Small research groups and teaching laboratories need short DNA and RNA strands the same day, not by post. They want a benchtop DNA/RNA synthesizer, an automated multi-channel liquid dispenser that feeds two columns unattended while a computer runs the recipe. The chemist also wants to see, for each column, whether each step has worked.

Monomers come in 30 ml vials with a GPI 20-400 neck. The reagents, among them acetonitrile, tetrahydrofuran, pyridine and an acid, stay in the laboratory's own bottles of up to 3 litres beside the machine. Each bottle has a gas, a liquid and a vent line, ending in flat-bottomed M6 fittings, and is driven by argon. Damp air must stay out, no bottle's vapour may reach another, and the two capping liquids may meet only on their way to the columns. Columns have female Luer ends.

Argon arrives, and exhaust leaves, in 6 mm tube. The computer has a 9-pin RS-232 lead, the mains lead an IEC C13 connector. A technician must be able to change a blocked valve with hand tools.

The maker is a small sheet-metal and machining shop with two fitters. It cannot pay for large moulds.

| Target | Value |
|---|---|
| Columns, monomers, reagents | 2, 12, 7 |
| Yearly volume | 30 |
| Bench space, without leads | 510 wide × 450 deep mm |
| Mass, dry | 25 kg at most |
| Argon in the bottles | 62 kPa working, never over 90 kPa |
| Volume to flush between liquids, up to the columns | 0.5 ml at most |
| Load of the full vials | 10 N |
| Mains | 100 V, 70 W at most |
| All liquids shut after controller or mains fails | within 0.5 s |
| Leak inside the cabinet or at the valves, unattended | stays in the machine |
| Parts and labour | 1.5 million yen |

# The design

**What the liquids ask for**

Nineteen liquids must reach two columns through closed, dry paths. The hardest cases are a valve held shut at the relief pressure, a hot coil that must still open, and a leak at night with a 3 litre bottle behind it.

**Choosing and moving the liquids**

1. *Valves, no arm.* An arm that carries the columns from nozzle to nozzle would still need a valve for each liquid, and would open the columns to damp air. A rotary selector opens one liquid at a time, but the capping pair must flow together. So each liquid gets its own valve into one common channel, and argon does the pumping.

2. *29 valves in two blocks.* The lower block has 12 monomer, 7 reagent, 2 flush gas, 2 column inlet valves and 1 priming valve: 24. The upper has 2 column outlets, 2 waste valves and a spare. Ready-made inert valves at an assumed 25,000 yen would cost 725,000 yen, nearly half the aim, and their tees would add volume. We make the valves' wetted parts and buy the solenoids.

3. *Two staggered rows.* Solenoids are 12.7 across. In one row on a 14 pitch, 24 take 335 mm; the front is flat for only 300. Two rows 12 apart, stepped by 7, fit a 196 block with 1.2 between solenoids. A zigzag of 0.8 bores joins the valves. Each link holds about 11 µl, so 23 links hold 0.25 ml. Solvent enters at one end and can leave at the other, washing it all. The capping pair enters beyond both columns and mixes on the way.

**One valve, worked out**

4. *Seat and force.* A rubber diaphragm shuts on a land 1.27 across round a 0.8 orifice. The spring gives 1.6 N, or 2.1 MPa on the land's 0.76 mm². Liquid lifts roughly a 2.15 radius, 14.5 mm²: 0.90 N at 62 kPa and 1.16 N at 80 kPa. The valve stays shut without power.

5. *Stroke and pull.* The plunger moves 0.4, of which the poppet's 0.1 projection takes part. The gap of about 0.3 gives π × 0.8 × 0.3 = 0.75 mm², more than the orifice's 0.50. The solenoid pulls 3 N cold at full gap, and an estimated 2 N or slightly less when hot, against 1.6 N at the start. Spring and web reach an estimated 2.5 N at the open end, where the closed gap makes the pull greater; a hot start is still to be tested. The solenoid's tube guides the plunger; there is no gearing.

6. *Materials.* The diaphragm is FKM rubber of the perfluorinated grade (FFKM); plain FKM would swell. The blocks are PTFE, which bears every liquid and costs less than PEEK. PTFE creeps, so each of the 58 clamp screws has disc springs that keep about 240 N on it. A stainless port plate takes the fitting threads, and an aluminium retainer holds the solenoids.

**Twelve vials within reach**

7. *A rack that wraps round.* At a 48 pitch, one straight row needs 11 × 48 + 33 = 561 mm, over the 510 limit. A second row in front brings the depth to 453, over 450. So eight vials stand in front and two round each end of a 460 × 102 acetal rack. The price is 2.5 mm between the two vials at each end.

8. *Support.* Full vials weigh about 12 × 62 g, or 7.3 N. Two aluminium brackets carry the rack, and steel bars behind the front sheet spread their moment. Turned PTFE adapters hold the vials; a square in the rack takes the tightening torque.

**Argon, vapour and leaks**

9. *Two gas branches.* Vials and bottles each have a regulator. The regulators reach 100 kPa, so relief valves open at 80 kPa on both manifolds. The bottles' vent gallery has one of 75 kPa behind 3 kPa check valves. Check valves on each bottle's gas and vent lines keep vapours apart.

10. *Wet front, dry rear.* Electronics under the plumbing would catch its leaks. They go behind a partition 185 from the front, sealed by a foam gasket. A gutter and a drip tray lead valve leaks to a tray of 2.03 litres (322 × 158 × 40). A sensor there shuts the reagent gas once about 0.1 litres have run in. The gas left in a 3 litre bottle then pushes out an estimated 1.64 litres at most. That makes 1.74 litres, of which a tray 34 deep would spill about 0.01.

**Cabinet and power**

11. *Folded steel.* Thirty a year pay for no cabinet mould. Front and sides are one 1.5 sheet, as are lid, rear and partition; the base is 2. Making all of them 2 would add about 3 kg and use most of the mass margin. The front has a second window, closed by a blanking plate.

12. *Coils.* All valves together take 29 × 1.8 = 52 W. With 4 W for gas valve, leak sensor and logic, and 85% assumed for the supply, the mains gives about 66 W. A watchdog drops every coil 70 ms after the controller stops.

13. *Seeing each step.* Each column's outflow passes a light cell, where an LED and a photodiode read its colour. In the acid step it shows whether the last coupling worked; capping and oxidation stay unseen, which the buyer must judge.

**Bought parts and lines**

- Solenoids, regulators, gauges, cocks, check and relief valves, fittings, vials, columns, 24 V supply, mains inlet and connectors.
- Liquid tubes are 1.6 mm, vial and bottle gas tubes 3.2, regulator lines 4, the drain hose 6.
- Each block's coils are wired to one plug, which meets a sealed socket in the partition.

**Making**

- Cabinet sheets, shelf and back plate: laser cut, bent, powder coated. Gutter: stainless, passivated.
- Blocks, port plates, retainers, manifolds, port bar, rack and trays: milled, with deep or slanted holes drilled in jigs. Valve faces are lapped last.
- Adapters, stems, plungers and front feet: turned.
- Diaphragms: 870 a year, pressed round their stems in one small mould.

**Assembly and service**

1. Fit feet and leak tray to the base, then the shell.
2. Build and leak test both valve blocks on the bench.
3. Hang the gutter; fit the upper block, then the rack, drip tray, shelf and back plate.
4. Drop the lower block in through the shelf's opening.
5. Fit the side controls and port bar; lower the loaded partition in.
6. Connect coils and tubes; fit columns; test for pressure decay; close rear, lid and service cover.

For service the lower block lifts out the same way, after its tubes, its plug and two screws reached from inside. A solenoid unscrews with a hexagon key.

**Check against the brief**

| Target | Verdict |
|---|---|
| 2 columns, 12 monomers, 7 reagents | met |
| 30 a year | met: one small mould, no large ones |
| 510 × 450 mm | met: 460 × 405 |
| 25 kg | met: about 20 kg |
| 62 kPa, never over 90 | valve force met by calculation; relief at 80 kPa or less, full-flow pressure to be tested |
| 0.5 ml to flush | met: 0.25 ml in the channel, about 0.06 more in the two column inlets |
| 10 N of vials | strength met by calculation: under 1 MPa at the brackets' 20 × 38 roots, under 50 N on each upper bolt; sag of the front sheet to be tested |
| 100 V, 70 W | not shown: 66 W with all coils on assumes 85% from the supply, and it needs 81%; get its data, or limit the open valves in software |
| Shut within 0.5 s | to be tested: 70 ms plus about 10 ms travel; the supply's stored charge adds to a mains failure |
| Leak stays in | met by calculation: the tray holds 2.03 litres for the 1.74, enough for a bench slightly out of level; to be tested |
| 1.5 million yen | not costed; own valves, PTFE blocks and folded sheet serve it; price parts and hours before release |
| Valve change by hand tools | hexagon keys, a screwdriver and, for the upper block's two nuts, a 7 mm spanner, as drawn; reach to the inner screws to be tried |
| Connections | vial necks, Luer, 6 mm gas, RS-232 and mains met as drawn; vent lines open: their check valves take bare tube and need M6 sockets |
| No damp air | closed paths under argon; the pressure decay test must show it |
| Each step seen, for each column | partly: the acid step and the coupling before it; capping and oxidation are not, and the buyer must say whether that will do |

Weak spots still open:

- The hot solenoid has little force to spare; if it fails hot, the valve needs a stronger one, and the 70 W must be checked again.
- Doses are set by valve time, so they need calibrating by weighing.
- The leak sensor shuts only the reagent branch; the vials stay under pressure. Their 0.36 litres fit an empty tray, but not on top of the 1.74: ask the buyer whether they need a gas valve too.
- Only 48 mm is free under a vial, and 38 where a front foot reaches under the rearmost one at each end, so every dip tube must bend as its vial comes off; if one kinks, the rack must rise.
- The front has no stop button; the mains switch is at the rear. Whether the computer's stop will do is the buyer's to say.

design.py (build123d, millimetres) builds the pieces and their assembly, and ends with product, the parts list, where each made piece names the folder of its shop programs. Its other words: bodies: what moves as one, the first standing still; joins: how the copies of a body hold; joints: a tree, each at 0 in the pose drawn; holds_by: the pair that keeps a setting, or hand, or load; flexible: thin and springy; stops: copies that meet at the end of a range; springs: their two ends; cables: drawn only; order: each copy with the way it comes from, and how far; show: about six seconds of the product at work; bends: pressed aside as the other moves; carries: the load of its use; yearly: how many are made in a year; spec: the ratings, loads, sizes and flows of such a product; drives: what moves each axis. Part 1 of 3:

FILE: design.py
"""Benchtop DNA/RNA synthesizer: two columns, twelve monomer vials, seven reagent lines, 29 diaphragm valves."""

import math

from build123d import *


X, Y, Z = Vector(1, 0, 0), Vector(0, 1, 0), Vector(0, 0, 1)
ON_FLOOR = (Align.CENTER, Align.CENTER, Align.MIN)
HANGING = (Align.CENTER, Align.CENTER, Align.MAX)
CUT = Mode.SUBTRACT

# ---------------------------------------------------------------- sizes

# Fasteners, by thread
PITCH = {2: 0.4, 2.5: 0.45, 3: 0.5, 4: 0.7, 5: 0.8, 6: 1}
CLEARANCE = {2.5: 2.9, 3: 3.4, 4: 4.5, 5: 5.5}
PRESS_NUT = {2.5: (4.2, 6.3, 1.5), 3: (4.2, 6.3, 1.5), 4: (5.4, 7.9, 2)}  # shank, body, height
STANDOFF_D, STANDOFF_H = 4.2, 10

# Cabinet: its front is y = 0
WIDTH, TOP, FOOT_H, CORNER_R = 350, 460, 10, 25
DEPTH = 298
SHEET, BASE_T = 1.5, 2  # bends have an inside radius of one thickness
FIT = 0.15  # between partition or rear panel and each side of the shell, which their screws draw in
LID_PLAY = 0.6  # all round, so that it drops in: two coats of powder take 0.14 of it, and the folds scatter by 0.3
BASE_PLAY = 0.3  # all round: the open shell springs over the base, and is screwed tight on it
INNER = WIDTH / 2 - SHEET - FIT
BASE_FLANGE, LID_FLANGE, PANEL_FLANGE = 22, 18, 22
PAN_FLANGE_X, PAN_FLANGE_Y, PANEL_FLANGE_Z = 140, (32, 270), (36, 438)  # where the flanges end
PARTITION_Y, PARTITION_Z = 185, (14, 457)
BASE_SCREW_Z, LID_SCREW_Z, LID_SCREW_X = 24, 450, 127
REAR_SCREW_X = 60  # where the rear panel is free to follow lid and base
VENT, VENT_PITCH, VENT_COUNT, VENT_Z = (4, 40), 10, 19, (70, 350, 402)
DISC_D, DISC_EDGE_R, DISC_AT = 100, 3, (160, 17)
DISC_HOLE_R, DISC_HOLE_ANGLE, DISC_TURN = 30, 25, 140
REAR_FOOT_AT, FOOT_WEB = (145, 268), 5
LEDGE_PIN, LEDGE_Y, FINGER_HOLE_Y = (4, 6), (60, 250), 140  # the lid rests on four pins, and lifts by a finger hole
SERVICE_AT, SERVICE_WINDOW, SERVICE_COVER = (104, 238), (130, 350), (150, 386)  # in the right side, to reach the plumbing
SERVICE_SCREW_PITCH, SERVICE_VENT_PITCH, SERVICE_VENT_COUNT = (90, 368), 290, 11
GASKET_T, GASKET_W, GASKET_SQUEEZE = 5, 13, 1.3  # seals the partition to base, shell and lid
LEAK_TRAY, LEAK_TRAY_R, LEAK_TRAY_WALL, LEAK_TRAY_Y = (330, 166, 46), 16, 4, 93
TRAY_FLOOR, HEAD_RELIEF = 6, (10, 3)
LEAK_SENSOR_AT, PROBE_D, PROBE_REACH, PROBE_GAP = (135, 68), 12, 25, 1.5  # it trips at 0.1 litre
SENSOR_FOOT, SENSOR_HOLES = (34, 14, 2), [(-12, 0), (12, 0)]
DRAIN_THREAD, DRAIN_HOSE_D, DRAIN_HOSE_Z = 10, 6, 100  # M10 x 1

# Front: two windows, of which the upper is blanked, and six tube holes
WINDOW, WINDOW_Z, BLANK_Z = (205, 27), 320, 362
WINDOW_SCREW_PITCH, WINDOW_SCREW_RISE = 70, 18
BLANK_SEAM = 0.5
STRIP, STRIP_RISE = (215, 42), 5
HOLE_Z, LARGE_HOLE_X, SMALL_HOLE_PITCH = 281, 120, 47
LARGE_GROMMET, SMALL_GROMMET = (20.5, 23, 25.5), (11, 13, 15.5)  # bore, groove, lip
LEAD_SLOT, LEAD_SLOT_Z = (80, 24), 166  # the lower block's plug passes it

# Shelf housing round the lower valves
SHELF_W, SHELF_D, SHELF_R, SHELF_TOP = 288, 58, 22, 216
SHELF_OPENING = (218, 50)
BACK_PLATE, BACK_PLATE_T, BACK_PLATE_Z = (196, 68), 2, 230
DRIP_LIP, DRIP_LIP_ANGLE = 8.5, 30  # the back plate's lower edge drips into the tray
TRAY, TRAY_R, TRAY_WALL, TRAY_Y, TRAY_SUNK = (214, 48, 14), 8, 2.5, -24.5, 2  # it drains into the leak tray
STUB_L, STUB_HOLE_D = 16, 16

# Rack and vials
RACK_W, RACK_D, RACK_T, RACK_TOP, RACK_EDGE_R = 460, 102, 15, 140, 2
VIAL_PITCH, VIAL_Y, END_RING_R, END_ANGLES = 48, -80, 32.5, (-15, 48)
SET_SCREW_DROP, SET_SCREW_L, END_SET_SCREW_L = 7, 8, 6
BRACKET_T, BRACKET_L, BRACKET_ROOT, BRACKET_TIP, BRACKET_X = 20, 56, 38, 16, 114
BRACKET_BOLT_DROPS, RACK_BOLT_Y, BRACKET_TAPPED, BRACKET_DRILLED = (9, 27), (-23, -45), 11, 13.5
BACKING, BACKING_Z = (25, 6), (40, 195)  # spreads a bracket's moment over the front sheet
ADAPTER_FLANGE, ADAPTER_RECESS, ADAPTER_PORT_R, ADAPTER_CHAMFER = (33, 5), (23, 1), 5.5, 0.6
ADAPTER_FACE = ADAPTER_FLANGE[1] - ADAPTER_RECESS[1]
ADAPTER_D, ADAPTER_L, ADAPTER_SEAT_D = 25.8, 19, 26
ADAPTER_GROOVE = (24.8, 5)  # takes the set screw
SQUARE, SQUARE_SEAT = (26.5, 7, 3.3), (26.9, 7.2, 3.6)  # flats, corner, depth: it takes the torque on the vial
NECK_D, NECK_PITCH, NECK_WALL_D, NECK_H, NECK_BORE = 20, 3.175, 17.5, 9.5, 13  # GPI 20-400: T 19.5 to 19.9, E 17.35 to 17.75, H 9.1 to 9.9
NECK_THREAD_Z = (-8, -1)
SOCKET_D, SOCKET_BORE, SOCKET_ROOT = 20.1, 18, 1.2  # a cap's shallow thread for that neck: major, minor, width at the root
SOCKET_DEPTH, SOCKET_RELIEF = 10.5, (20.6, 3.5)  # the lip seals 8 in, before the neck's bead meets the mouth
SEAL_D, SEAL_T, SEAL_SQUEEZE = 20, 3, 0.5
VIAL_D, VIAL_H, VIAL_WALL, VIAL_SHOULDER = 31.5, 81, 1.8, (56, 69)
SEAL_FACE = SOCKET_DEPTH - ADAPTER_L
DIP_END, DIP_HOLE_D, FILTER_BORE, FILTER_L = -80, 1.7, 1.45, 10

# Tubes and their flat-bottomed M6 ports
LIQUID_D, GAS_D = 1.6, 3.2
PORT_D, PORT_DEPTH, PORT_THREAD = 6, 8, 6.4
NUT_L, GAS_NUT_L, FERRULE_L, FERRULE_GRIP = 19, 24, 2.5, 0.1
SLEEVE_L, SLEEVE_GAP, SLEEVE_LEAN, SLEEVE_DROOP = 13, 4, 14, 55

# One valve: z = 0 is the face between block and retainer, the solenoid stands toward +z
# The poppet shuts on a narrow land round the orifice. The channel enters and leaves the moat round that land by two dimples, so every wash runs through it.
STROKE, ORIFICE_D, CHANNEL_OVERRUN = 0.4, 0.8, 0.3
MOAT_R, MOAT_DEPTH, MOAT_BALL_D = 1.35, 0.3, 2
DIMPLE_CLEAR_R, DIMPLE_OVER = 0.75, 0.6  # a dimple keeps this far from the valve's axis, and is so much wider than its bore
FERRULE_SEAT = (4.5, 1)
PLATE_T, RETAINER_T = 7, 10
SOLENOID_D, SOLENOID_L, NOSE_D, NOSE_PITCH, NOSE_L = 12.7, 24, 8, 0.75, 5
SOLENOID_FACE, SOLENOID_KEY, LEAD_OFFSET = RETAINER_T, 5, 4.5  # screwed home with a hexagon key: its shoulder sets the stroke
BREATHER_D = 1.5  # through the solenoid's core: it airs the back of the diaphragm
NOSE_TAPPED, NOSE_DRILLED, PLUNGER_WAY_D = 6.5, 7.7, 5.5
PLUNGER_D, PLUNGER_Z, PLUNGER_CHAMFERS, SPRING_SEAT_Z, SPRING_POCKET_D = 5, (2, 22.2), (0.3, 0.1), 14.2, 3.2
PLUNGER_RELIEF, PLUNGER_TAPPED, PLUNGER_DRILLED = (2.3, 1.6), 5, 6.5  # the relief takes the run-out of the stem's thread
SPRING_D, SPRING_WIRE, SPRING_COILS, SPRING_FREE = 2.9, 0.3, 10, 12.4
SPRING_FITTED = PLUNGER_Z[1] + STROKE - SPRING_SEAT_Z
DIAPHRAGM_D, WEB_T, WEB_FILLET = 8.8, 0.5, 0.2
BEAD_R, BEAD_H, RECESS_D, RECESS_DEPTH = (2.9, 3.9), 1.6, 9.2, 1.3  # the squeezed bead bulges freely to both sides, above the web
POPPET_R, POPPET_PROUD, BOSS_R, BOSS_H = 1, 0.1, 1.4, 1.5  # the land sinks into the poppet by as much as that stands proud
STEM_HEAD_D, STEM_HEAD_Z, STEM_NECK_D = 1.8, (0.6, 1), 1.2
STEM_THREAD, STEM_L, STEM_RUN_OUT, STEM_CHAMFER = 2, 4, 1.2, 0.25
DISC_SPRING, DISC_STACK_FREE, DISC_STACK_FITTED = (3.2, 6, 0.3), 1.5, 1.3  # 240 N under each clamp screw, which follows the PTFE as it creeps
DOWEL_D, DOWEL_HOLE_D, DOWEL_SLOT, DOWEL_REACH, DOWEL_SEAT = 3, 3.1, 4.1, 4, 6  # shut in between two blind holes

# Lower valve block: 24 ports in two staggered rows, joined by one zigzag channel
LOWER_L, LOWER_W, LOWER_TOP = 196, 36, 226
LOWER_T, LOWER_CHANNEL_D, LOWER_DIMPLE_ANGLE = 10, 0.8, 45  # the channel holds 11 microlitres from valve to valve
LOWER_COUNT, LOWER_STEP, LOWER_ROW, LOWER_SCREW_ROW = 24, 7, 6, 14
LOWER_VALVES = [((i - (LOWER_COUNT - 1) / 2) * LOWER_STEP, LOWER_ROW if i % 2 else -LOWER_ROW) for i in range(LOWER_COUNT)]
LOWER_SCREWS = [((i - (LOWER_COUNT - 1) / 2) * LOWER_STEP, -LOWER_SCREW_ROW if i % 2 else LOWER_SCREW_ROW) for i in range(-1, LOWER_COUNT + 1)]
LOWER_DOWELS, LOWER_DOWEL_L = [(-93, 6), (93, 3)], DOWEL_REACH + LOWER_T + DOWEL_SEAT
LOWER_MOUNT_X, LOWER_MOUNT_TAPPED, LOWER_MOUNT_DRILLED = 93, 10, 12
# Reagent 7 is the solvent: it enters at one end and leaves by the priming valve at the other, so it washes the whole channel.
# Argon pushes a dose from either end into a column. Reagents 3 and 4, the capping pair, meet before they reach a column.
LOWER_ROLES = ["reagent 7", "flush 1", "monomer 1", "monomer 2", "monomer 3", "monomer 4", "monomer 5", "monomer 6",
               "reagent 1", "column 1 in", "reagent 5", "reagent 2", "reagent 6", "column 2 in", "reagent 3", "reagent 4",
               "monomer 7", "monomer 8", "monomer 9", "monomer 10", "monomer 11", "monomer 12", "flush 2", "prime"]
LOWER_HOLES = [0] * 5 + [1] * 7 + [2] * 6 + [3] * 4 + [None] * 2  # the small hole by which each port's tube comes out
COLUMN_PORTS = [LOWER_ROLES.index("column 1 in"), LOWER_ROLES.index("column 2 in")]
LUER_TIP, LUER_ROOT, LUER_L, LUER_IN = 4, 4.45, 7.5, 6  # 6% Luer taper, ISO 80369-7
LUER_BASE_L, COLUMN_L, UNION_L = 16, 31, 11

# Upper valve block: five valves, each opens its middle port into the passage between its two outer ports
UPPER_L, UPPER_FACE_H = 198, 25
UPPER_W, UPPER_T, UPPER_FLANGE = 28, 14, (-24, 26)
UPPER_CHANNEL_D, UPPER_CHANNEL_DEPTH = 1.2, 10.5
BLOCK_STUD_X, BLOCK_STUD_DROP, BLOCK_STUD_L = 50, 20.5, 10  # under the window, against a push on the fittings
BLOCK_STUD_FOOT, STUD_RELIEF = (5.5, 1), (8.5, 1.5)  # ISO 13918 PT M4: its flange is up to 5.7 by 1.4; the relief takes that and the weld's splash
GUTTER_L, GUTTER_T, GUTTER_RISE = 206, 1, 6.5  # it leads the upper block's leaks back over the leak tray
GUTTER_FOLDS = (14, 82, 19, 38, 7)  # upstand, bend, slope, bend, lip
UPPER_PITCH, UPPER_VALVE_Y, UPPER_PORT_Y = 12, 3, 6
UPPER_PORTS = [((i - 7) * UPPER_PITCH, UPPER_VALVE_Y if i % 3 == 1 else UPPER_PORT_Y) for i in range(15)]
UPPER_VALVES = UPPER_PORTS[1::3]
UPPER_SCREWS = [((i - 7.5) * UPPER_PITCH, -7.5) for i in range(16)] + [(x, 9) for x in (-94, *((i - 6.5) * UPPER_PITCH for i in range(14)), 94)]
UPPER_DOWELS, UPPER_DOWEL_L = [(-94, 1.5), (94, -1)], DOWEL_REACH + UPPER_T + DOWEL_SEAT
UPPER_ROLES = ["spare", "column 2 out", "column 1 out", "waste 2", "waste 1"]

# Left side: (y, z) of each control
COCK_AT, REGULATOR_Y, REGULATOR_Z = (50, 302), 50, (229, 162)
KNOB_D, KNOB_Z, LEVER_TILT, LEVER_PIVOT = 31, (6.5, 24), 18, 3
GAUGE_Y, VENT_COCK_Y, ARGON_AT, EXHAUST_AT = 120, 160, (120, 302), (120, 360)
BONNET_THREAD, BUSH_THREAD, PANEL_PLAY = 28, 12, 0.5  # M28 x 1 and M12 x 1
PORT_BAR, PORT_BAR_AT, PORT_BAR_WINDOW = (138, 50, 30), (104, 86), (112, 42)
PORT_BAR_PITCH, PORT_BAR_SCREW_X, PORT_BAR_TAPPED, PORT_BAR_DRILLED, PORT_BAR_WAY_D = 14, 63, 10, 12, 1.2
BAR_LIQUID, BAR_GAS, BAR_VENT = ([((i - 3.5) * PORT_BAR_PITCH, row * PORT_BAR_PITCH) for i in range(count)] for row, count in ((-1, 8), (0, 7), (1, 7)))
VENT_GALLERY_AT, VENT_GALLERY_L = (-PORT_BAR[0] / 2, PORT_BAR_PITCH, PORT_BAR[2] / 2), 108
BAR_TAPS = BAR_VENT[2:5]  # inner ports on that gallery: relief valve, bleed, gauge

# Wet side of the partition
MANIFOLD, MANIFOLD_Z, MANIFOLD_PITCH, MANIFOLD_BORE_AT = (210, 30, 25), (305, 100), 13, (4, 10)
MANIFOLD_PORTS = [((i - 7) * MANIFOLD_PITCH, MANIFOLD_BORE_AT[0]) for i in range(15)]
MANIFOLD_HOLES = [(-78, -9), (78, -9)]
GALLERY_THREAD, GALLERY_TAPPED, GAS_WAY_D = 10, 9, 2  # M10 x 1
CHECK_L, SWITCH_L = 30, 38
GAS_COIL_D, GAS_COIL_L, GAS_COIL_Z = 15, 38, 14
CELL, CELL_AT, CELL_HOLES = (14, 20, 16), ((-35, 225), (35, 225)), [(-4, -6), (4, 6)]
CELL_TUBE_D, CELL_APERTURE_D, LED_D, LED_SEAT_D, LED_SEAT = 1.7, 0.5, 3, 3.1, 5  # all the light passes the tube's 0.8 bore

# Dry side of the partition: (x, z) of each middle
BOARD_T, BOARD_R, BOARD_HOLE_D = 1.6, 3, 3.2
DRIVER, DRIVER_AT = (210, 90), (0, 240)
DRIVER_HOLES = [(x, y) for x in (-100, 100) for y in (-40, 40)] + [(0, -28), (0, 40)]
CONTROLLER, CONTROLLER_AT = (90, 64), (-110, 385)
CONTROLLER_HOLES = [(x, y) for x in (-40, 40) for y in (-27, 27)]
MONITOR, MONITOR_AT = (66, 46), (-127, 312)
MONITOR_HOLES = [(x, y) for x in (-28, 28) for y in (-18, 18)]
XH_PITCH, XH_BODY_Y, XH_H, PLUG_TOP = 2.5, (-3.4, 2.35), 7, 9.8  # JST XH
COIL_SOCKET_X = (72, 24, -24, -72)
DRIVER_SOCKETS = {"J1": (2, -86, 38), "J2": (6, 80, 38), **{f"J{k}": (16, x, -38) for k, x in enumerate(COIL_SOCKET_X, 3)}}  # ways, x, y
CONTROLLER_SOCKETS = {"J1": (6, -22, -26), "J2": (5, 22, -26), "J3": (3, 25, 26), "J4": (2, 0, -26)}
MONITOR_SOCKETS = {"J1": (5, 0, 17), "J2": (4, -13, -17), "J3": (4, 13, -17)}
# D-sub connectors to IEC 60807-3, by their ways: flange, pitch of the screws, rear shell, socket's nose
D_SUB = {9: ((30.8, 12.5), 25, (19.3, 10.7), (16.3, 7.9)), 15: ((39.1, 12.5), 33.3, (27.5, 10.7), (24.7, 7.9)),
         25: ((53, 12.5), 47, (41.3, 10.7), (38.4, 7.9)), 50: ((66.9, 15.4), 61.1, (55.3, 13.6), (52.4, 10.7))}
D_SUB_PITCH, D_SUB_PLAY, D_SUB_FLANGE_T, D_SUB_TAIL, D_SUB_HOOD = (2.77, 2.84), (1.2, 0.7), 1, -10, 20
POST_H, POST_TAPPED, POST_THREAD_L = 4.8, 4.2, 6
BULKHEAD_AT = {50: (-24, 168), 25: (72, 168), 15: (-128, 262)}  # lower coils, upper coils, sensors
SUPPLY, SUPPLY_AT, SUPPLY_HOLES = (129, 97, 30), (50, 390), [(13.5, -16.5), (13.5, 16.5)]
TERMINAL_PITCH, TERMINAL_Z = 9.5, 12
INLET_AT, INLET_CUTOUT, INLET_SCREW_PITCH = (128, 90), (28, 48), 40  # IEC 60320 C14
SERIAL_AT, SERIAL_PINS = (-128, 90), (2, 3, 5)  # RS-232 on a 9-way socket: data to the computer, data from it, ground
STUD_D, LUG_T, LUG_L = 4, 0.8, 16
CLIP, CLIP_HOLE_D, MAINS_CLIPS_AT, SERIAL_CLIP_AT = (18, 5, 13), 4.8, ((140, 175), (140, 300)), (-152, 200)

# Tube routes in front: for each vial the turn of its adapter, the place of its tubes in the large hole, and points on their way
VIAL_ROUTES = [
    (180, 195, [(-143, -20, 262), (-170, -26, 234)]),
    (20, 160, [(-144, -30, 275), (-166, -48, 249), (-189, -55, 210)]),
    (40, 230, [(-139, -36, 264), (-153, -62, 239), (-161, -74, 206)]),
    (100, 265, [(-123, -38, 265), (-122, -64, 238), (-121, -74, 202)]),
    (150, 300, [(-109, -38, 268), (-95, -65, 238), (-84, -75, 202)]),
    (120, 340, [(-95, -36, 269), (-58, -64, 241), (-36, -74, 202)]),
    (70, 215, [(102, -36, 266), (72, -65, 235), (43, -74, 201)]),
    (20, 255, [(117, -38, 266), (99, -65, 235), (83, -76, 201)]),
    (10, 290, [(128, -38, 266), (125, -65, 235), (123, -77, 201)]),
    (160, 325, [(139, -38, 265), (152, -62, 236), (158, -76, 201)]),
    (270, 35, [(146, -30, 270), (172, -50, 243), (195, -60, 203)]),
    (45, 0, [(150, -21, 263), (176, -22, 228), (197, -22, 190)]),
]
HIGH_SLEEVE_VIAL = 1  # its gas tube has a second marker, at the middle point of its way
COLUMN_LOOPS = [
    [(-22, -27, 323), (-41, -27, 340), (-82, -30, 350), (-104, -52, 349), (-80, -76, 341), (-38, -70, 325), (-7, -40, 318)],
    [(19, -28, 319), (26, -32, 344), (3, -42, 363), (-28, -56, 353), (-44, -54, 331), (-39, -33, 319)],
]

# ---------------------------------------------------------------- places


def at(point, out, across=None):
    """A place at point whose z points along out."""
    return Location(Plane(origin=point, x_dir=across, z_dir=out))


def way(place):
    return Plane(place).z_dir


def on(place, points, z=0):
    return [place * Pos(x, y, z) for x, y in points]


def behind(screws, grip):
    """The places of the nuts that take these screws."""
    return [screw * Pos(0, 0, -grip) * FLIP for screw in screws]


def seen_from(origin, group):
    return [origin.inverse() * place for place in group]


def front(x, z, y=0):
    return at((x, y, z), -Y, X)


def rear(x, z, y=DEPTH):
    return at((x, y, z), Y, -X)


def left(y, z):
    return at((-WIDTH / 2, y, z), -X, Y)


def right(y, z):
    return at((WIDTH / 2, y, z), X, Y)


def both_sides(points):
    return [at((side * WIDTH / 2, y, z), X * side, Y) for side in (-1, 1) for y, z in points]


def leaning(nut, length, toward):
    """The place of the marker sleeve above an upright nut: it leans the way its tube goes on."""
    mouth = (nut * Pos(0, 0, length)).position
    aim = Vector(toward) - mouth
    angle = math.radians(min(aim.get_angle(Z), SLEEVE_LEAN))
    lean = Vector(aim.X, aim.Y).normalized() * math.sin(angle) + Z * math.cos(angle)
    return at(mouth + (lean + Z).normalized() * SLEEVE_GAP, lean)


FLIP = Rot(180, 0, 0)
CABINET = Pos(0, 0, FOOT_H)
LID = Pos(0, 0, TOP) * Rot(0, 180, 0)
REAR_PANEL = Pos(0, DEPTH, 0)
PARTITION = Pos(0, PARTITION_Y, 0)
RACK = Pos(0, 0, RACK_TOP)
LOWER = Pos(0, -BACK_PLATE_T - LOWER_W / 2, LOWER_TOP - PLATE_T - LOWER_T) * FLIP
UPPER = at((0, PLATE_T + UPPER_T, WINDOW_Z), Y, X)
PORT_BAR_PLACE = left(*PORT_BAR_AT) * Pos(0, 0, -SHEET) * FLIP
SUPPLY_PLACE = rear(*SUPPLY_AT, PARTITION_Y + SHEET)
DRIVER_PLACE, CONTROLLER_PLACE, MONITOR_PLACE = (rear(*spot, PARTITION_Y + STANDOFF_H) for spot in (DRIVER_AT, CONTROLLER_AT, MONITOR_AT))
INLET, SERVICE = rear(*INLET_AT), right(*SERVICE_AT)
COCK, ARGON_INLET, EXHAUST = left(*COCK_AT), left(*ARGON_AT), left(*EXHAUST_AT)
vent_cocks = [left(VENT_COCK_Y, z) for z in REGULATOR_Z]
LEVER, *vent_levers = (cock * Pos(0, 0, LEVER_PIVOT) * Rot(-LEVER_TILT, 0, 0) for cock in (COCK, *vent_cocks))
LEAK_TRAY_PLACE = Pos(0, LEAK_TRAY_Y, FOOT_H + BASE_T)
DRIP_TRAY_PLACE = RACK * Pos(0, TRAY_Y, -TRAY_SUNK)
DRAIN_STUB = DRIP_TRAY_PLACE * FLIP
GUTTER = Pos(0, SHEET, WINDOW_Z - BLOCK_STUD_DROP)
LEAK_SENSOR = front(*LEAK_SENSOR_AT, PARTITION_Y)

# Cabinet
base_side_screws = both_sides([(y, BASE_SCREW_Z) for y in (50, 155, 258)])
base_rear_screws = [rear(x, BASE_SCREW_Z) for x in (-REAR_SCREW_X, REAR_SCREW_X)]
rear_panel_screws = both_sides([(DEPTH - 13, z) for z in (60, 237, 414)])
partition_screws = both_sides([(PARTITION_Y + 13, z) for z in (90, 384)])
lid_front_screws = [front(x, LID_SCREW_Z) for x in (-LID_SCREW_X, LID_SCREW_X)]
lid_side_screws = both_sides([(DEPTH / 2, LID_SCREW_Z)])
lid_rear_screws = [rear(x, LID_SCREW_Z) for x in (-REAR_SCREW_X, REAR_SCREW_X)]
shelf_screws = [rear(side * (SHELF_W / 2 - 12), z, SHEET) for side in (-1, 1) for z in (RACK_TOP + 14, SHELF_TOP - 16)]
discs = [Pos(side * DISC_AT[0], DISC_AT[1]) * Rot(0, 0, 90 + side * (DISC_TURN - 90)) for side in (-1, 1)]
DISC_HOLES = [(DISC_HOLE_R * math.cos(math.radians(a)), DISC_HOLE_R * math.sin(math.radians(a))) for a in (-DISC_HOLE_ANGLE, DISC_HOLE_ANGLE)]
disc_screws = [screw for disc in discs for screw in on(disc, DISC_HOLES, FOOT_H + BASE_T)]
rear_feet = [Pos(side * REAR_FOOT_AT[0], REAR_FOOT_AT[1], FOOT_H) * FLIP for side in (-1, 1)]
foot_screws = [foot * Pos(0, 0, FOOT_WEB) for foot in rear_feet]
window_screws, blank_screws = ([front(k * WINDOW_SCREW_PITCH, z + WINDOW_SCREW_RISE) for k in (-1, 0, 1)] for z in (WINDOW_Z, BLANK_Z))
large_grommets = [front(side * LARGE_HOLE_X, HOLE_Z) for side in (-1, 1)]
tube_grommets = [front((k - 1.5) * SMALL_HOLE_PITCH, HOLE_Z) for k in range(4)]
lead_slot, hose_grommet, finger_grommet = front(0, LEAD_SLOT_Z), front(0, DRAIN_HOSE_Z), at((0, FINGER_HOLE_Y, TOP), Z, X)
ledge_pins = [pin * FLIP for pin in both_sides([(y, TOP - LID_FLANGE - LEDGE_PIN[0] / 2) for y in LEDGE_Y])]
SERVICE_HOLES = [(i * SERVICE_SCREW_PITCH[0] / 2, j * SERVICE_SCREW_PITCH[1] / 2) for i in (-1, 1) for j in (-1, 1)]
service_screws = on(SERVICE, SERVICE_HOLES, SHEET)

# Rack: the vials count from left rear to right rear
END_X = (RACK_W - RACK_D) / 2
right_spots = [((k + 0.5) * VIAL_PITCH, VIAL_Y, -90) for k in range(4)]
right_spots += [(END_X + END_RING_R * math.cos(math.radians(a)), -RACK_D / 2 + END_RING_R * math.sin(math.radians(a)), a) for a in END_ANGLES]
VIAL_SPOTS = [(-x, y, 180 - a) for x, y, a in reversed(right_spots)] + right_spots  # x, y, way to the rack's edge
adapters = [RACK * Pos(x, y) * Rot(0, 0, route[0]) for (x, y, _), route in zip(VIAL_SPOTS, VIAL_ROUTES)]
set_screw_tips = [RACK * Pos(x, y, -SET_SCREW_DROP) * Rot(0, 0, a) * Pos(ADAPTER_GROOVE[0] / 2, 0) * Rot(0, 90, 0) for x, y, a in VIAL_SPOTS]
vial_gas_nuts, vial_liquid_nuts = ([a * Pos(x, 0, ADAPTER_FACE - PORT_DEPTH) for a in adapters] for x in (ADAPTER_PORT_R, -ADAPTER_PORT_R))
vial_gas_sleeves = [leaning(nut, GAS_NUT_L, route[2][-1]) for nut, route in zip(vial_gas_nuts, VIAL_ROUTES)]
vial_liquid_sleeves = [leaning(nut, NUT_L, route[2][-1]) for nut, route in zip(vial_liquid_nuts, VIAL_ROUTES)]
route_top, route_middle, route_foot = map(Vector, VIAL_ROUTES[HIGH_SLEEVE_VIAL][2])
HIGH_SLEEVE = at(route_middle, route_top - route_foot) * Pos(0, 0, -SLEEVE_L / 2)
brackets = [at((side * BRACKET_X, 0, RACK_TOP - RACK_T), -X, -Y) for side in (-1, 1)]
BRACKET_THREADS = [at((0, -drop, 0), -X) for drop in BRACKET_BOLT_DROPS] + [at((-y, 0, 0), Y) for y in RACK_BOLT_Y]
backing_bars = [rear(side * BRACKET_X, RACK_TOP - RACK_T, SHEET) for side in (-1, 1)]
bracket_bolts = [bar * Pos(0, -drop, BACKING[1]) for bar in backing_bars for drop in BRACKET_BOLT_DROPS]
rack_washers = [RACK * Pos(side * BRACKET_X, y) for side in (-1, 1) for y in RACK_BOLT_Y]
rack_bolts = [washer * Pos(0, 0, 1) for washer in rack_washers]

# Valve blocks
lower_valves, upper_valves = on(LOWER, LOWER_VALVES), on(UPPER, UPPER_VALVES)
lower_ports = [port * FLIP for port in on(LOWER, LOWER_VALVES, FERRULE_SEAT[1] - LOWER_T)]
upper_ports = [port * FLIP for port in on(UPPER, UPPER_PORTS, FERRULE_SEAT[1] - UPPER_T)]
lower_lines = [i for i in range(LOWER_COUNT) if i not in COLUMN_PORTS]
lower_mount_screws = [rear(side * LOWER_MOUNT_X, LOWER.position.Z - RETAINER_T / 2, SHEET) for side in (-1, 1)]
block_studs = [rear(side * BLOCK_STUD_X, WINDOW_Z - BLOCK_STUD_DROP, SHEET) for side in (-1, 1)]
columns = [lower_ports[i] * Pos(0, 0, LUER_BASE_L + LUER_L - LUER_IN) for i in COLUMN_PORTS]
unions = [column * Pos(0, 0, COLUMN_L + LUER_L - LUER_IN) for column in columns]
column_nuts = [union * Pos(0, 0, UNION_L - PORT_DEPTH) for union in unions]
column_sleeves = [leaning(nut, NUT_L, loop[0]) for nut, loop in zip(column_nuts, COLUMN_LOOPS)]
lower_exits = {i: (large_grommets[1] if LOWER_HOLES[i] is None else tube_grommets[LOWER_HOLES[i]]) for i in lower_lines}
lower_sleeves = {i: leaning(lower_ports[i], NUT_L, (lower_exits[i].position.X, lower_ports[i].position.Y, HOLE_Z)) for i in lower_lines}
upper_sleeves = {13: upper_ports[13] * Pos(0, 0, NUT_L) * Rot(SLEEVE_DROOP / 2, 0, 0) * Pos(0, 0, 2 * SLEEVE_GAP) * Rot(SLEEVE_DROOP / 2, 0, 0)}
lower_stacks, upper_stacks = behind(on(LOWER, LOWER_SCREWS), LOWER_T + PLATE_T), behind(on(UPPER, UPPER_SCREWS), UPPER_T + PLATE_T)

# Gas parts and monitor cells
regulators, gauges = ([left(y, z) for z in REGULATOR_Z] for y in (REGULATOR_Y, GAUGE_Y))
manifolds = [front(0, z, PARTITION_Y) for z in MANIFOLD_Z]
monomer_gas_ports, reagent_gas_ports = (on(manifold, MANIFOLD_PORTS, MANIFOLD[2] - PORT_DEPTH) for manifold in manifolds)
manifold_inlets, relief_valves = ([m * at((side * MANIFOLD[0] / 2, *MANIFOLD_BORE_AT), X * side, Y) for m in manifolds] for side in (-1, 1))
CHECK_VALVE, GAS_VALVE = manifold_inlets
manifold_screws = [screw for manifold in manifolds for screw in on(manifold, MANIFOLD_HOLES, MANIFOLD[2])]
bar_liquid_nuts, bar_gas_nuts = (on(PORT_BAR_PLACE, row, PORT_BAR[2] - PORT_DEPTH) for row in (BAR_LIQUID, BAR_GAS))  # the eighth liquid is the waste
bar_plugs, vent_checks = ([port * FLIP for port in on(PORT_BAR_PLACE, row, PORT_DEPTH)] for row in (BAR_LIQUID + BAR_GAS, BAR_VENT))
BOTTLE_RELIEF, BLEED, bottle_gauge_port = on(PORT_BAR_PLACE, BAR_TAPS, PORT_BAR[2] - PORT_DEPTH)
VENT_ELBOW = PORT_BAR_PLACE * at(VENT_GALLERY_AT, -X, Z)
bar_screws = on(left(*PORT_BAR_AT), [(-PORT_BAR_SCREW_X, 0), (PORT_BAR_SCREW_X, 0)])
cells = [front(*spot, PARTITION_Y) for spot in CELL_AT]
cell_screws = [screw for cell in cells for screw in on(cell, CELL_HOLES, CELL[2])]
leds, photodiodes = ([cell * at((side * (CELL[0] / 2 + 1), 0, CELL[2] / 2), X * -side, Y) for cell in cells] for side in (-1, 1))

# Electrics
BOARDS = {"Driver board": (DRIVER_PLACE, DRIVER_HOLES, DRIVER_SOCKETS),
          "Controller board": (CONTROLLER_PLACE, CONTROLLER_HOLES, CONTROLLER_SOCKETS),
          "Monitor board": (MONITOR_PLACE, MONITOR_HOLES, MONITOR_SOCKETS)}
standoffs = [post for board, holes, _ in BOARDS.values() for post in on(board, holes, -STANDOFF_H)]
board_screws = [post * Pos(0, 0, STANDOFF_H + BOARD_T) for post in standoffs]
sockets = {(name, ref): (ways, board * Pos(x, y, BOARD_T)) for name, (board, _, some) in BOARDS.items() for ref, (ways, x, y) in some.items()}
SOCKET_WAYS = sorted({ways for ways, _ in sockets.values()})
supply_screws = behind(on(SUPPLY_PLACE, SUPPLY_HOLES), SHEET)
sensor_screws = on(LEAK_SENSOR, SENSOR_HOLES, SENSOR_FOOT[2])
inlet_screws = on(INLET, [(-INLET_SCREW_PITCH / 2, 0), (INLET_SCREW_PITCH / 2, 0)], 2)
d_subs = {9: rear(*SERIAL_AT), **{ways: front(*spot, PARTITION_Y) for ways, spot in BULKHEAD_AT.items()}}
jack_posts = {ways: on(place, [(side * D_SUB[ways][1] / 2, 0) for side in (-1, 1)]) for ways, place in d_subs.items()}
bulkhead_posts = [post for ways in BULKHEAD_AT for post in jack_posts[ways]]
mains_clips, serial_clip = [rear(*spot, PARTITION_Y + SHEET) for spot in MAINS_CLIPS_AT], rear(*SERIAL_CLIP_AT, PARTITION_Y + SHEET)

# Each panel round the mains has a stud, left bare of paint: its place, the sheet's thickness, the turn of each lug
EARTHED = {"Base": (Pos(140, 225, FOOT_H), BASE_T, (150, 210)),
           "Partition": (rear(105, 70, PARTITION_Y), SHEET, (270, 120)),
           "Rear panel": (front(70, 125, DEPTH), SHEET, (330, 270)),
           "Shell": (at((WIDTH / 2, 245, 380), -X, Y), SHEET, (110, 180, 290)),
           "Lid": (at((120, 250, TOP), -Z, X), SHEET, (180,))}
lugs = {sheet: [stud * Pos(0, 0, t + k * LUG_T) * Rot(0, 0, turn) for k, turn in enumerate(turns)] for sheet, (stud, t, turns) in EARTHED.items()}
earth_nuts = {sheet: stud * Pos(0, 0, t + len(turns) * LUG_T) for sheet, (stud, t, turns) in EARTHED.items()}

# Press nuts: the sheet that holds them, their thread, their places
PRESSED = [
    ("Base", 4, behind(base_side_screws + base_rear_screws, SHEET + BASE_PLAY + BASE_T) + behind(rear_feet, BASE_T)),
    ("Shell", 4, behind(service_screws, 2 * SHEET)),
    ("Lid", 2.5, behind(lid_front_screws + lid_rear_screws + lid_side_screws, 2 * SHEET + LID_PLAY)),
    ("Rear panel", 4, behind(rear_panel_screws, 2 * SHEET + FIT)),
    ("Rear panel", 3, behind(inlet_screws, 2 + SHEET)),
    ("Partition", 4, behind(partition_screws, 2 * SHEET + FIT) + behind(manifold_screws, MANIFOLD[2] + SHEET)),
    ("Partition", 3, behind(cell_screws, CELL[2] + SHEET) + behind(sensor_screws, SENSOR_FOOT[2] + SHEET)),
    ("Shelf wall", 4, behind(shelf_screws, 2 * SHEET)),
    ("Blanking strip", 4, behind(blank_screws, 2 * SHEET)),
]

# ---------------------------------------------------------------- features


def half_section(*points):
    """The outline (radius, z) of a round part."""
    with BuildSketch(Plane.XZ) as section:
        Polygon(*points, align=None)
    return section.sketch


def pierce(group, d, reach=16):
    """Holes through a sheet at these places."""
    with Locations(*group):
        Cylinder(d / 2, reach, mode=CUT)


def press_nut_holes(sheet, origin):
    for name, thread, nuts in PRESSED:
        if name == sheet:
            pierce(seen_from(origin, nuts), PRESS_NUT[thread][0], 8)


def earth_hole(sheet, origin):
    pierce(seen_from(origin, [EARTHED[sheet][0]]), STUD_D)


def d_sub_cutout(ways, origin):
    """The standard opening for a socket that is mounted from behind."""
    _, pitch, shell, _ = D_SUB[ways]
    with BuildSketch(Plane(origin.inverse() * d_subs[ways])) as opening:
        RectangleRounded(shell[0] + D_SUB_PLAY[0], shell[1] + D_SUB_PLAY[1], 2)
        SlotOverall(pitch + 3.2, 3.2)
    extrude(opening.sketch, -SHEET, mode=CUT)


def flange(corner, out, up, t, height, r=None):
    """The section of a bend and its flange: corner is where the two outer faces would meet."""
    outer = (r or t) + t
    with BuildSketch(Plane(origin=corner, x_dir=out, z_dir=out.cross(up))) as section:
        with Locations((-outer, outer)):
            Circle(outer)
            Circle(outer - t, mode=CUT)
            Rectangle(outer, outer, align=(Align.MIN, Align.MAX), mode=Mode.INTERSECT)
        with Locations((0, outer)):
            Rectangle(t, height - outer, align=(Align.MAX, Align.MIN))
    return section.sketch


def flange_notch(middle, turn, length, t):
    """What a flat face gives up to a bend along its edge, with a round-ended relief at each end."""
    with BuildSketch() as notch:
        Rectangle(4 * t, length)
        with GridLocations(0, length + t, 1, 2):
            SlotOverall(6 * t, t)
    return Pos(*middle) * Rot(0, 0, turn) * notch.sketch


def u_plan(width, depth, r):
    """A plan with two round corners at the front, which lies on y = 0."""
    with BuildSketch() as plan:
        Rectangle(width, depth, align=(Align.CENTER, Align.MIN))
        fillet(plan.vertices().group_by(Axis.Y)[0], r)
    return plan.sketch


def folded_strip(plane, top, t, folds, length):
    """A strip whose section runs down plane from top and is folded toward +x: folds are a flat's length, then in turn a bend's angle and the next flat's."""
    with BuildPart() as strip:
        with BuildSketch(plane):
            with BuildLine():
                edge = PolarLine((0, top), folds[0], -90)
                for angle, flat in zip(folds[1::2], folds[2::2]):
                    edge = JernArc(edge @ 1, edge % 1, 2 * t, angle)
                    edge = PolarLine(edge @ 1, flat, direction=edge % 1)
                offset(amount=t, side=Side.LEFT)
            make_face()
        extrude(amount=length / 2, both=True)
        fillet(strip.edges().filter_by(GeomType.LINE).group_by(SortBy.LENGTH)[0], 1)
    return strip.part


def pan(t, height, play):
    """A flat that lies in the shell with play all round, with four flanges that stand up."""
    middle, length, inset = sum(PAN_FLANGE_Y) / 2, PAN_FLANGE_Y[1] - PAN_FLANGE_Y[0], SHEET + play
    half = WIDTH / 2 - inset
    edges = [((half, middle), X, length), ((-half, middle), -X, length), ((0, inset), -Y, 2 * PAN_FLANGE_X), ((0, DEPTH - inset), Y, 2 * PAN_FLANGE_X)]
    with BuildPart() as folded:
        extrude(Pos(0, inset) * u_plan(2 * half, DEPTH - 2 * inset, CORNER_R - inset), t)
        for spot, out, run in edges:
            extrude(flange_notch(spot, out.get_angle(X), run, t), t, mode=CUT)
            extrude(flange(spot, out, Z, t, height), run / 2, both=True)
    return folded.part


def ports(group):
    """Flat-bottomed M6 ports; each place lies on the face and points out of it."""
    with Locations(*group):
        Cylinder(PORT_D / 2, PORT_THREAD, align=HANGING, mode=CUT)
        Cylinder((PORT_D - PITCH[PORT_D]) / 2, PORT_DEPTH, align=HANGING, mode=CUT)


def blind_threads(group, d, tapped, drilled, pitch=None):
    with Locations(*group):
        Cylinder(d / 2, tapped, align=HANGING, mode=CUT)
        Cylinder((d - (pitch or PITCH[d])) / 2, drilled, align=HANGING, mode=CUT)


def dowel_holes(dowels, z, depth):
    """A round hole, and a slot that lets the block grow with heat."""
    with BuildSketch(Plane.XY.offset(z)) as holes:
        with Locations(dowels[0]):
            Circle(DOWEL_HOLE_D / 2)
        with Locations(dowels[1]):
            SlotOverall(DOWEL_SLOT, DOWEL_HOLE_D)
    extrude(holes.sketch, -depth, mode=CUT)


def slanted_bore(start, end):
    """Start, way and depth of a bore from a dimple's middle to a point inside the block."""
    return start, (end - start).normalized(), (end - start).length + CHANNEL_OVERRUN


def dimple_at(valve, toward, bore_d):
    """The middle of the dimple on that side of a valve."""
    return Vector(valve) + toward.normalized() * (DIMPLE_CLEAR_R + (bore_d + DIMPLE_OVER) / 2)


def lower_dimple(valve, neighbour):
    angle = math.radians(LOWER_DIMPLE_ANGLE)
    return dimple_at(valve, Vector(math.copysign(math.sin(angle), neighbour[0] - valve[0]), math.copysign(math.cos(angle), neighbour[1])), LOWER_CHANNEL_D)


LOWER_LINKS = [(lower_dimple(a, b), lower_dimple(b, a)) for a, b in zip(LOWER_VALVES, LOWER_VALVES[1:])]
LOWER_BORES = [slanted_bore(a, (a + b) / 2 - Z * (b - a).length / 2) for pair in LOWER_LINKS for a, b in (pair, pair[::-1])]
UPPER_BORES = [slanted_bore(dimple_at(valve, Vector(port) - Vector(valve), UPPER_CHANNEL_D), Vector(*port, -UPPER_CHANNEL_DEPTH))
               for k, valve in enumerate(UPPER_VALVES) for port in (UPPER_PORTS[3 * k], UPPER_PORTS[3 * k + 2])]
OUTER_PORT_DRILLED = UPPER_T - FERRULE_SEAT[1] - UPPER_CHANNEL_DEPTH + CHANNEL_OVERRUN  # from the ferrule's seat to the slanted bore

# ---------------------------------------------------------------- sheet metal


def make_shell():
    """Front and both sides in one sheet."""
    with BuildPart() as shell:
        extrude(u_plan(WIDTH, DEPTH, CORNER_R), TOP - FOOT_H)
        extrude(Pos(0, SHEET) * u_plan(WIDTH - 2 * SHEET, DEPTH, CORNER_R - SHEET), TOP - FOOT_H, mode=CUT)
        with Locations(*seen_from(CABINET, [front(0, WINDOW_Z), front(0, BLANK_Z)])):
            Box(*WINDOW, 4 * SHEET, mode=CUT)
        with Locations(*seen_from(CABINET, [left(*PORT_BAR_AT)])):
            Box(*PORT_BAR_WINDOW, 4 * SHEET, mode=CUT)
        with BuildSketch(*map(Plane, seen_from(CABINET, [SERVICE]))):
            RectangleRounded(*SERVICE_WINDOW, 6)
        extrude(amount=-SHEET, mode=CUT)
        with BuildSketch(*map(Plane, seen_from(CABINET, [lead_slot]))):
            SlotOverall(*LEAD_SLOT)
        extrude(amount=-SHEET, mode=CUT)
        for group, d in [(large_grommets, LARGE_GROMMET[1]), (tube_grommets + [hose_grommet], SMALL_GROMMET[1]),
                         (regulators + gauges, BONNET_THREAD + PANEL_PLAY), ([COCK, ARGON_INLET, EXHAUST, *vent_cocks], BUSH_THREAD + PANEL_PLAY),
                         (lid_front_screws + lid_side_screws, CLEARANCE[3]), (ledge_pins, LEDGE_PIN[0]),
                         (window_screws + blank_screws + lower_mount_screws + bar_screws, CLEARANCE[4]),
                         (base_side_screws + rear_panel_screws + partition_screws + shelf_screws + bracket_bolts, CLEARANCE[5])]:
            pierce(seen_from(CABINET, group), d, 2 * BACKING[1] + 4)
        earth_hole("Shell", CABINET)
        press_nut_holes("Shell", CABINET)
    return shell.part


def make_service_cover():  # its slots air the wet side, low and high
    with BuildPart() as cover:
        with BuildSketch():
            RectangleRounded(*SERVICE_COVER, 6)
            with GridLocations(VENT_PITCH, SERVICE_VENT_PITCH, SERVICE_VENT_COUNT, 2):
                SlotOverall(VENT[1], VENT[0], rotation=90, mode=CUT)
            with Locations(*SERVICE_HOLES):
                Circle(CLEARANCE[5] / 2, mode=CUT)
        extrude(amount=SHEET)
    return cover.part


def make_base():
    with BuildPart() as base:
        add(pan(BASE_T, BASE_FLANGE, BASE_PLAY))
        pierce(seen_from(CABINET, disc_screws), CLEARANCE[4])
        earth_hole("Base", CABINET)
        press_nut_holes("Base", CABINET)
    return base.part


def make_lid():
    with BuildPart() as lid:
        add(pan(SHEET, LID_FLANGE, LID_PLAY))
        pierce(seen_from(LID, [finger_grommet]), LARGE_GROMMET[1])
        earth_hole("Lid", LID)
        press_nut_holes("Lid", LID)
    return lid.part


def make_rear_panel():
    middle, run = sum(PANEL_FLANGE_Z) / 2, PANEL_FLANGE_Z[1] - PANEL_FLANGE_Z[0]
    with BuildPart() as panel:
        with BuildSketch(Plane.XZ):
            with Locations((0, FOOT_H)):
                Rectangle(2 * INNER, TOP - FOOT_H, align=(Align.CENTER, Align.MIN))
            for side in (-1, 1):
                add(flange_notch((side * INNER, middle), 0, run, SHEET), mode=CUT)
            with Locations(*[(0, z) for z in VENT_Z]):
                with GridLocations(VENT_PITCH, 0, VENT_COUNT, 1):
                    SlotOverall(VENT[1], VENT[0], rotation=90, mode=CUT)
            with Locations(INLET_AT):
                RectangleRounded(*INLET_CUTOUT, 1, mode=CUT)
        extrude(amount=SHEET)
        for side in (-1, 1):
            extrude(flange((side * INNER, 0, middle), X * side, -Y, SHEET, PANEL_FLANGE), run / 2, both=True)
        pierce(seen_from(REAR_PANEL, base_rear_screws), CLEARANCE[5])
        pierce(seen_from(REAR_PANEL, lid_rear_screws), CLEARANCE[3])
        d_sub_cutout(9, REAR_PANEL)
        earth_hole("Rear panel", REAR_PANEL)
        press_nut_holes("Rear panel", REAR_PANEL)
    return panel.part


def make_partition():  # parts the wet front from the dry rear
    middle, run = sum(PANEL_FLANGE_Z) / 2, PANEL_FLANGE_Z[1] - PANEL_FLANGE_Z[0]
    with BuildPart() as partition:
        with BuildSketch(Plane.XZ):
            with Locations((0, PARTITION_Z[0])):
                Rectangle(2 * (INNER - 2 * SHEET), PARTITION_Z[1] - PARTITION_Z[0], align=(Align.CENTER, Align.MIN))
        extrude(amount=-SHEET)
        for side in (-1, 1):
            extrude(flange((side * INNER, 0, middle), X * side, Y, SHEET, PANEL_FLANGE), run / 2, both=True)
        for ways in BULKHEAD_AT:
            d_sub_cutout(ways, PARTITION)
        pierce(seen_from(PARTITION, standoffs), STANDOFF_D)
        pierce(seen_from(PARTITION, [*mains_clips, serial_clip]), CLIP_HOLE_D)
        pierce(seen_from(PARTITION, supply_screws), CLEARANCE[3])
        earth_hole("Partition", PARTITION)
        press_nut_holes("Partition", PARTITION)
    return partition.part


def make_partition_gasket():  # closed-cell EPDM foam, stepped round the flanges of base and lid
    floor, roof, wall = FOOT_H + BASE_T, TOP - SHEET, WIDTH / 2 - SHEET
    steps = [(wall - BASE_PLAY - BASE_T, floor, roof), (wall - LID_PLAY - SHEET, FOOT_H + BASE_FLANGE, roof), (wall, FOOT_H + BASE_FLANGE, TOP - LID_FLANGE)]
    with BuildPart() as gasket:
        with BuildSketch():
            for half, low, high in steps:
                with Locations((0, (low + high) / 2)):
                    Rectangle(2 * (half + GASKET_SQUEEZE), high - low + 2 * GASKET_SQUEEZE)
            with Locations((0, (floor + roof) / 2)):
                RectangleRounded(2 * wall + 2 * GASKET_SQUEEZE, roof - floor + 2 * GASKET_SQUEEZE, 6, mode=Mode.INTERSECT)
                RectangleRounded(2 * (wall - GASKET_W), roof - floor - 2 * GASKET_W, 6, mode=CUT)
        extrude(amount=GASKET_T)
    return gasket.part


def make_shelf_wall():
    height = SHELF_TOP - SHEET - RACK_TOP
    with BuildPart() as wall:
        extrude(Pos(0, -SHELF_D) * u_plan(SHELF_W, SHELF_D - 2 * SHEET, SHELF_R), height)
        extrude(Pos(0, SHEET - SHELF_D) * u_plan(SHELF_W - 2 * SHEET, SHELF_D, SHELF_R - SHEET), height, mode=CUT)
        for side in (-1, 1):
            extrude(flange((side * SHELF_W / 2, 0, height / 2), Y, X * -side, SHEET, PANEL_FLANGE), height / 2, both=True)
        press_nut_holes("Shelf wall", RACK)
    return wall.part

def make_shelf_top():
    with BuildPart() as top:
        with BuildSketch():
            add(Pos(0, -SHELF_D) * u_plan(SHELF_W, SHELF_D, SHELF_R))
            add(Pos(0, -SHELF_OPENING[1]) * u_plan(SHELF_OPENING[0], SHELF_D, 1), mode=CUT)
        extrude(amount=SHEET)
    return top.part


def make_back_plate():
    with BuildPart() as plate:
        add(folded_strip(Plane.ZY, BACK_PLATE[1] / 2, BACK_PLATE_T, (BACK_PLATE[1], DRIP_LIP_ANGLE, DRIP_LIP), BACK_PLATE[0]))
        pierce(seen_from(front(0, BACK_PLATE_Z), lower_mount_screws), CLEARANCE[4])
    return plate.part


def make_gutter():  # clamped behind the front by the upper block; its open ends drip into the leak tray
    with BuildPart() as gutter:
        add(folded_strip(Plane.YZ, GUTTER_RISE, GUTTER_T, GUTTER_FOLDS, GUTTER_L))
        pierce(seen_from(GUTTER, block_studs), STUD_RELIEF[0], 4 * GUTTER_T)
    return gutter.part


def make_blanking_plate():
    with BuildPart() as plate:
        with BuildSketch():
            RectangleRounded(WINDOW[0] - 2 * BLANK_SEAM, WINDOW[1] - 2 * BLANK_SEAM, 0.5)
        extrude(amount=SHEET)
    return plate.part


def make_blanking_strip():
    with BuildPart() as strip:
        with BuildSketch():
            with Locations((0, STRIP_RISE)):
                RectangleRounded(*STRIP, 2)
        extrude(amount=-SHEET)
        press_nut_holes("Blanking strip", front(0, BLANK_Z, SHEET))
    return strip.part

# ---------------------------------------------------------------- rack


def make_rack_bracket():  # a gusset: x points out of the front, y up
    with BuildPart() as bracket:
        with BuildSketch():
            Polygon((0, 0), (0, -BRACKET_ROOT), (BRACKET_L, -BRACKET_TIP), (BRACKET_L, 0), align=None)
        extrude(amount=BRACKET_T / 2, both=True)
        blind_threads(BRACKET_THREADS, 5, BRACKET_TAPPED, BRACKET_DRILLED)
    return bracket.part


def make_backing_bar():  # y = 0 is the rack's underside
    with BuildPart() as bar:
        with Locations((0, sum(BACKING_Z) / 2 - RACK_TOP + RACK_T)):
            Box(BACKING[0], BACKING_Z[1] - BACKING_Z[0], BACKING[1], align=ON_FLOOR)
        with Locations(*[(0, -drop) for drop in BRACKET_BOLT_DROPS]):
            Hole(CLEARANCE[5] / 2)
    return bar.part


def tray_recess():  # open to the rear, where the front sheet closes it
    with BuildSketch() as recess:
        with Locations((0, TRAY_Y + TRAY_R)):
            RectangleRounded(TRAY[0] + 1, TRAY[1] + 2 * TRAY_R + 1, TRAY_R + 0.5)
    return recess.sketch


def make_rack():
    with BuildPart() as rack:
        with BuildSketch():
            with Locations((0, -RACK_D / 2)):
                SlotOverall(RACK_W, RACK_D)
        extrude(amount=-RACK_T)
        fillet(rack.edges().group_by(Axis.Z)[-1], RACK_EDGE_R)
        with Locations(*[(x, y) for x, y, _ in VIAL_SPOTS]):
            Hole(ADAPTER_SEAT_D / 2)
        with BuildSketch():
            with Locations(*seen_from(RACK, adapters)):
                RectangleRounded(SQUARE_SEAT[0], SQUARE_SEAT[0], SQUARE_SEAT[1])
        extrude(amount=-SQUARE_SEAT[2], mode=CUT)
        pierce(seen_from(RACK, set_screw_tips), 4, 22)
        pierce(seen_from(RACK, rack_washers), CLEARANCE[5], 2 * RACK_T)
        pierce(seen_from(RACK, [DRAIN_STUB]), STUB_HOLE_D, 2 * RACK_T)
        extrude(tray_recess(), -TRAY_SUNK, mode=CUT)
    return rack.part


def tray(size, r, wall):
    with BuildPart() as dish:
        with BuildSketch():
            RectangleRounded(*size[:2], r)
        extrude(amount=size[2])
        with BuildSketch(Plane.XY.offset(TRAY_FLOOR)):
            RectangleRounded(size[0] - 2 * wall, size[1] - 2 * wall, r - wall)
        extrude(amount=size[2], mode=CUT)
    return dish.part


def make_drip_tray():
    with BuildPart() as dish:
        add(tray(TRAY, TRAY_R, TRAY_WALL))
        Hole(DRAIN_THREAD / 2)
    return dish.part


def make_leak_tray():  # closed, and siphoned out through the service cover; the heads of the disc screws locate it
    with BuildPart() as dish:
        add(tray(LEAK_TRAY, LEAK_TRAY_R, LEAK_TRAY_WALL))
        pierce(seen_from(LEAK_TRAY_PLACE, disc_screws), HEAD_RELIEF[0], 2 * HEAD_RELIEF[1])
    return dish.part


def make_drain_stub():
    with BuildPart() as stub:
        Cylinder(DRAIN_THREAD / 2, TRAY_FLOOR, align=HANGING)
        with BuildSketch():
            RegularPolygon(6.5, 6, major_radius=False)
        extrude(amount=3)
        Cylinder((DRAIN_HOSE_D - 1) / 2, STUB_L, align=ON_FLOOR)
        Hole(1.5)
    return stub.part


def make_leak_sensor():  # its prism hangs just over the leak tray's floor
    r, top = PROBE_D / 2, SENSOR_FOOT[1] / 2
    tip = FOOT_H + BASE_T + TRAY_FLOOR + PROBE_GAP - LEAK_SENSOR_AT[1]
    with BuildPart() as sensor:
        Box(*SENSOR_FOOT, align=ON_FLOOR)
        Box(PROBE_D - 2, SENSOR_FOOT[1] - 4, PROBE_REACH, align=ON_FLOOR)
        with Locations(*SENSOR_HOLES):
            Hole(CLEARANCE[3] / 2)
        with Locations(at((0, tip + 2, PROBE_REACH), Y)):
            Cylinder(r, top - tip - 2, align=ON_FLOOR)
            Cone(0.5, 2.5, 2, align=HANGING)
    return sensor.part


def make_foot_disc():
    with BuildPart() as disc:
        Cylinder(DISC_D / 2, FOOT_H, align=ON_FLOOR)
        fillet(disc.edges().group_by(Axis.Z)[-1], DISC_EDGE_R)
        with Locations(*DISC_HOLES):  # M4
            Hole(2)
    return disc.part


def make_vial_adapter():
    flange_r, flange_h = ADAPTER_FLANGE[0] / 2, ADAPTER_FLANGE[1]
    with BuildPart() as adapter:
        Cylinder(flange_r, flange_h, align=ON_FLOOR)
        Cylinder(ADAPTER_D / 2, ADAPTER_L, align=HANGING)
        rims = adapter.edges().filter_by(GeomType.CIRCLE).group_by(Axis.Z)
        chamfer(rims[0] + rims[-1], ADAPTER_CHAMFER)
        with Locations((0, 0, flange_h)):
            Cylinder(ADAPTER_RECESS[0] / 2, ADAPTER_RECESS[1], align=HANGING, mode=CUT)
        with BuildSketch():
            RectangleRounded(SQUARE[0], SQUARE[0], SQUARE[1])
        extrude(amount=-SQUARE[2])
        with Locations((0, 0, -SET_SCREW_DROP)):
            Cylinder(flange_r, ADAPTER_GROOVE[1], mode=CUT)
            Cylinder(ADAPTER_GROOVE[0] / 2, ADAPTER_GROOVE[1])
        with Locations((0, 0, SEAL_FACE)):  # GPI 20-400 thread; its relief holds the seal
            Cylinder(SOCKET_D / 2, SOCKET_DEPTH, align=HANGING, mode=CUT)
            Cylinder(SOCKET_RELIEF[0] / 2, SOCKET_RELIEF[1], align=HANGING, mode=CUT)
        ports([Pos(side * ADAPTER_PORT_R, 0, ADAPTER_FACE) for side in (-1, 1)])
        with GridLocations(2 * ADAPTER_PORT_R, 0, 2, 1):
            Hole(DIP_HOLE_D / 2)
    return adapter.part


def make_vial_seal():
    with BuildPart() as seal:
        with BuildSketch():
            Circle(SEAL_D / 2)
            Circle(NECK_BORE / 2, mode=CUT)
        extrude(amount=SEAL_T)
    return seal.part


def make_vial():
    """Boston round; z = 0 is its lip."""
    r, root, crest, heel = VIAL_D / 2, NECK_WALL_D / 2, NECK_D / 2, 3
    low, high = (z - VIAL_H for z in VIAL_SHOULDER)
    with BuildPart() as vial:
        with BuildSketch(Plane.XZ):
            with BuildLine():
                Line((0, -VIAL_H), (r - heel, -VIAL_H))
                TangentArc((r - heel, -VIAL_H), (r, heel - VIAL_H), tangent=(1, 0))
                Line((r, heel - VIAL_H), (r, low))
                TangentArc((r, low), (root, high), tangent=(0, 1))
                Polyline((root, high), (crest, -NECK_H - 1.5), (crest, -NECK_H), (root, -NECK_H), (root, NECK_THREAD_Z[0] - 0.7),
                         (crest, NECK_THREAD_Z[0]), (crest, NECK_THREAD_Z[1]), (root, 0), (NECK_BORE / 2, 0), (NECK_BORE / 2, high - 1))
                TangentArc((r - VIAL_WALL, low), (NECK_BORE / 2, high - 1), tangent=(0, 1))
                Polyline((r - VIAL_WALL, low), (r - VIAL_WALL, heel - VIAL_H), (0, heel - VIAL_H), (0, -VIAL_H))
            make_face()
        revolve(axis=Axis.Z)
    return vial.part


def make_dip_tube():  # the end of the vial's liquid line, held by the nut's ferrule; it bends as the vial is swung off
    top = ADAPTER_FACE - PORT_DEPTH + NUT_L
    with BuildPart() as tube:
        with BuildLine(Plane.XZ):
            Line((-ADAPTER_PORT_R, top), (-ADAPTER_PORT_R, -25))
            swing = TangentArc((-ADAPTER_PORT_R, -25), (-ADAPTER_PORT_R / 2, -45), tangent=(0, -1))
            TangentArc((0, -65), swing @ 1, tangent=(0, 1))
            Line((0, -65), (0, DIP_END))
        with BuildSketch(Plane.XY.offset(DIP_END)):
            Circle(LIQUID_D / 2)
            Circle(ORIFICE_D / 2, mode=CUT)
        sweep()
    return tube.part


def make_inlet_filter():
    grip = FILTER_BORE / 2
    with BuildPart() as frit:
        revolve(half_section((grip, 4), (2.5, 4), (3, 3.5), (3, 4.5 - FILTER_L), (2.5, 4 - FILTER_L), (0.4, 4 - FILTER_L), (0.4, 0), (grip, 0)), Axis.Z)
    return frit.part
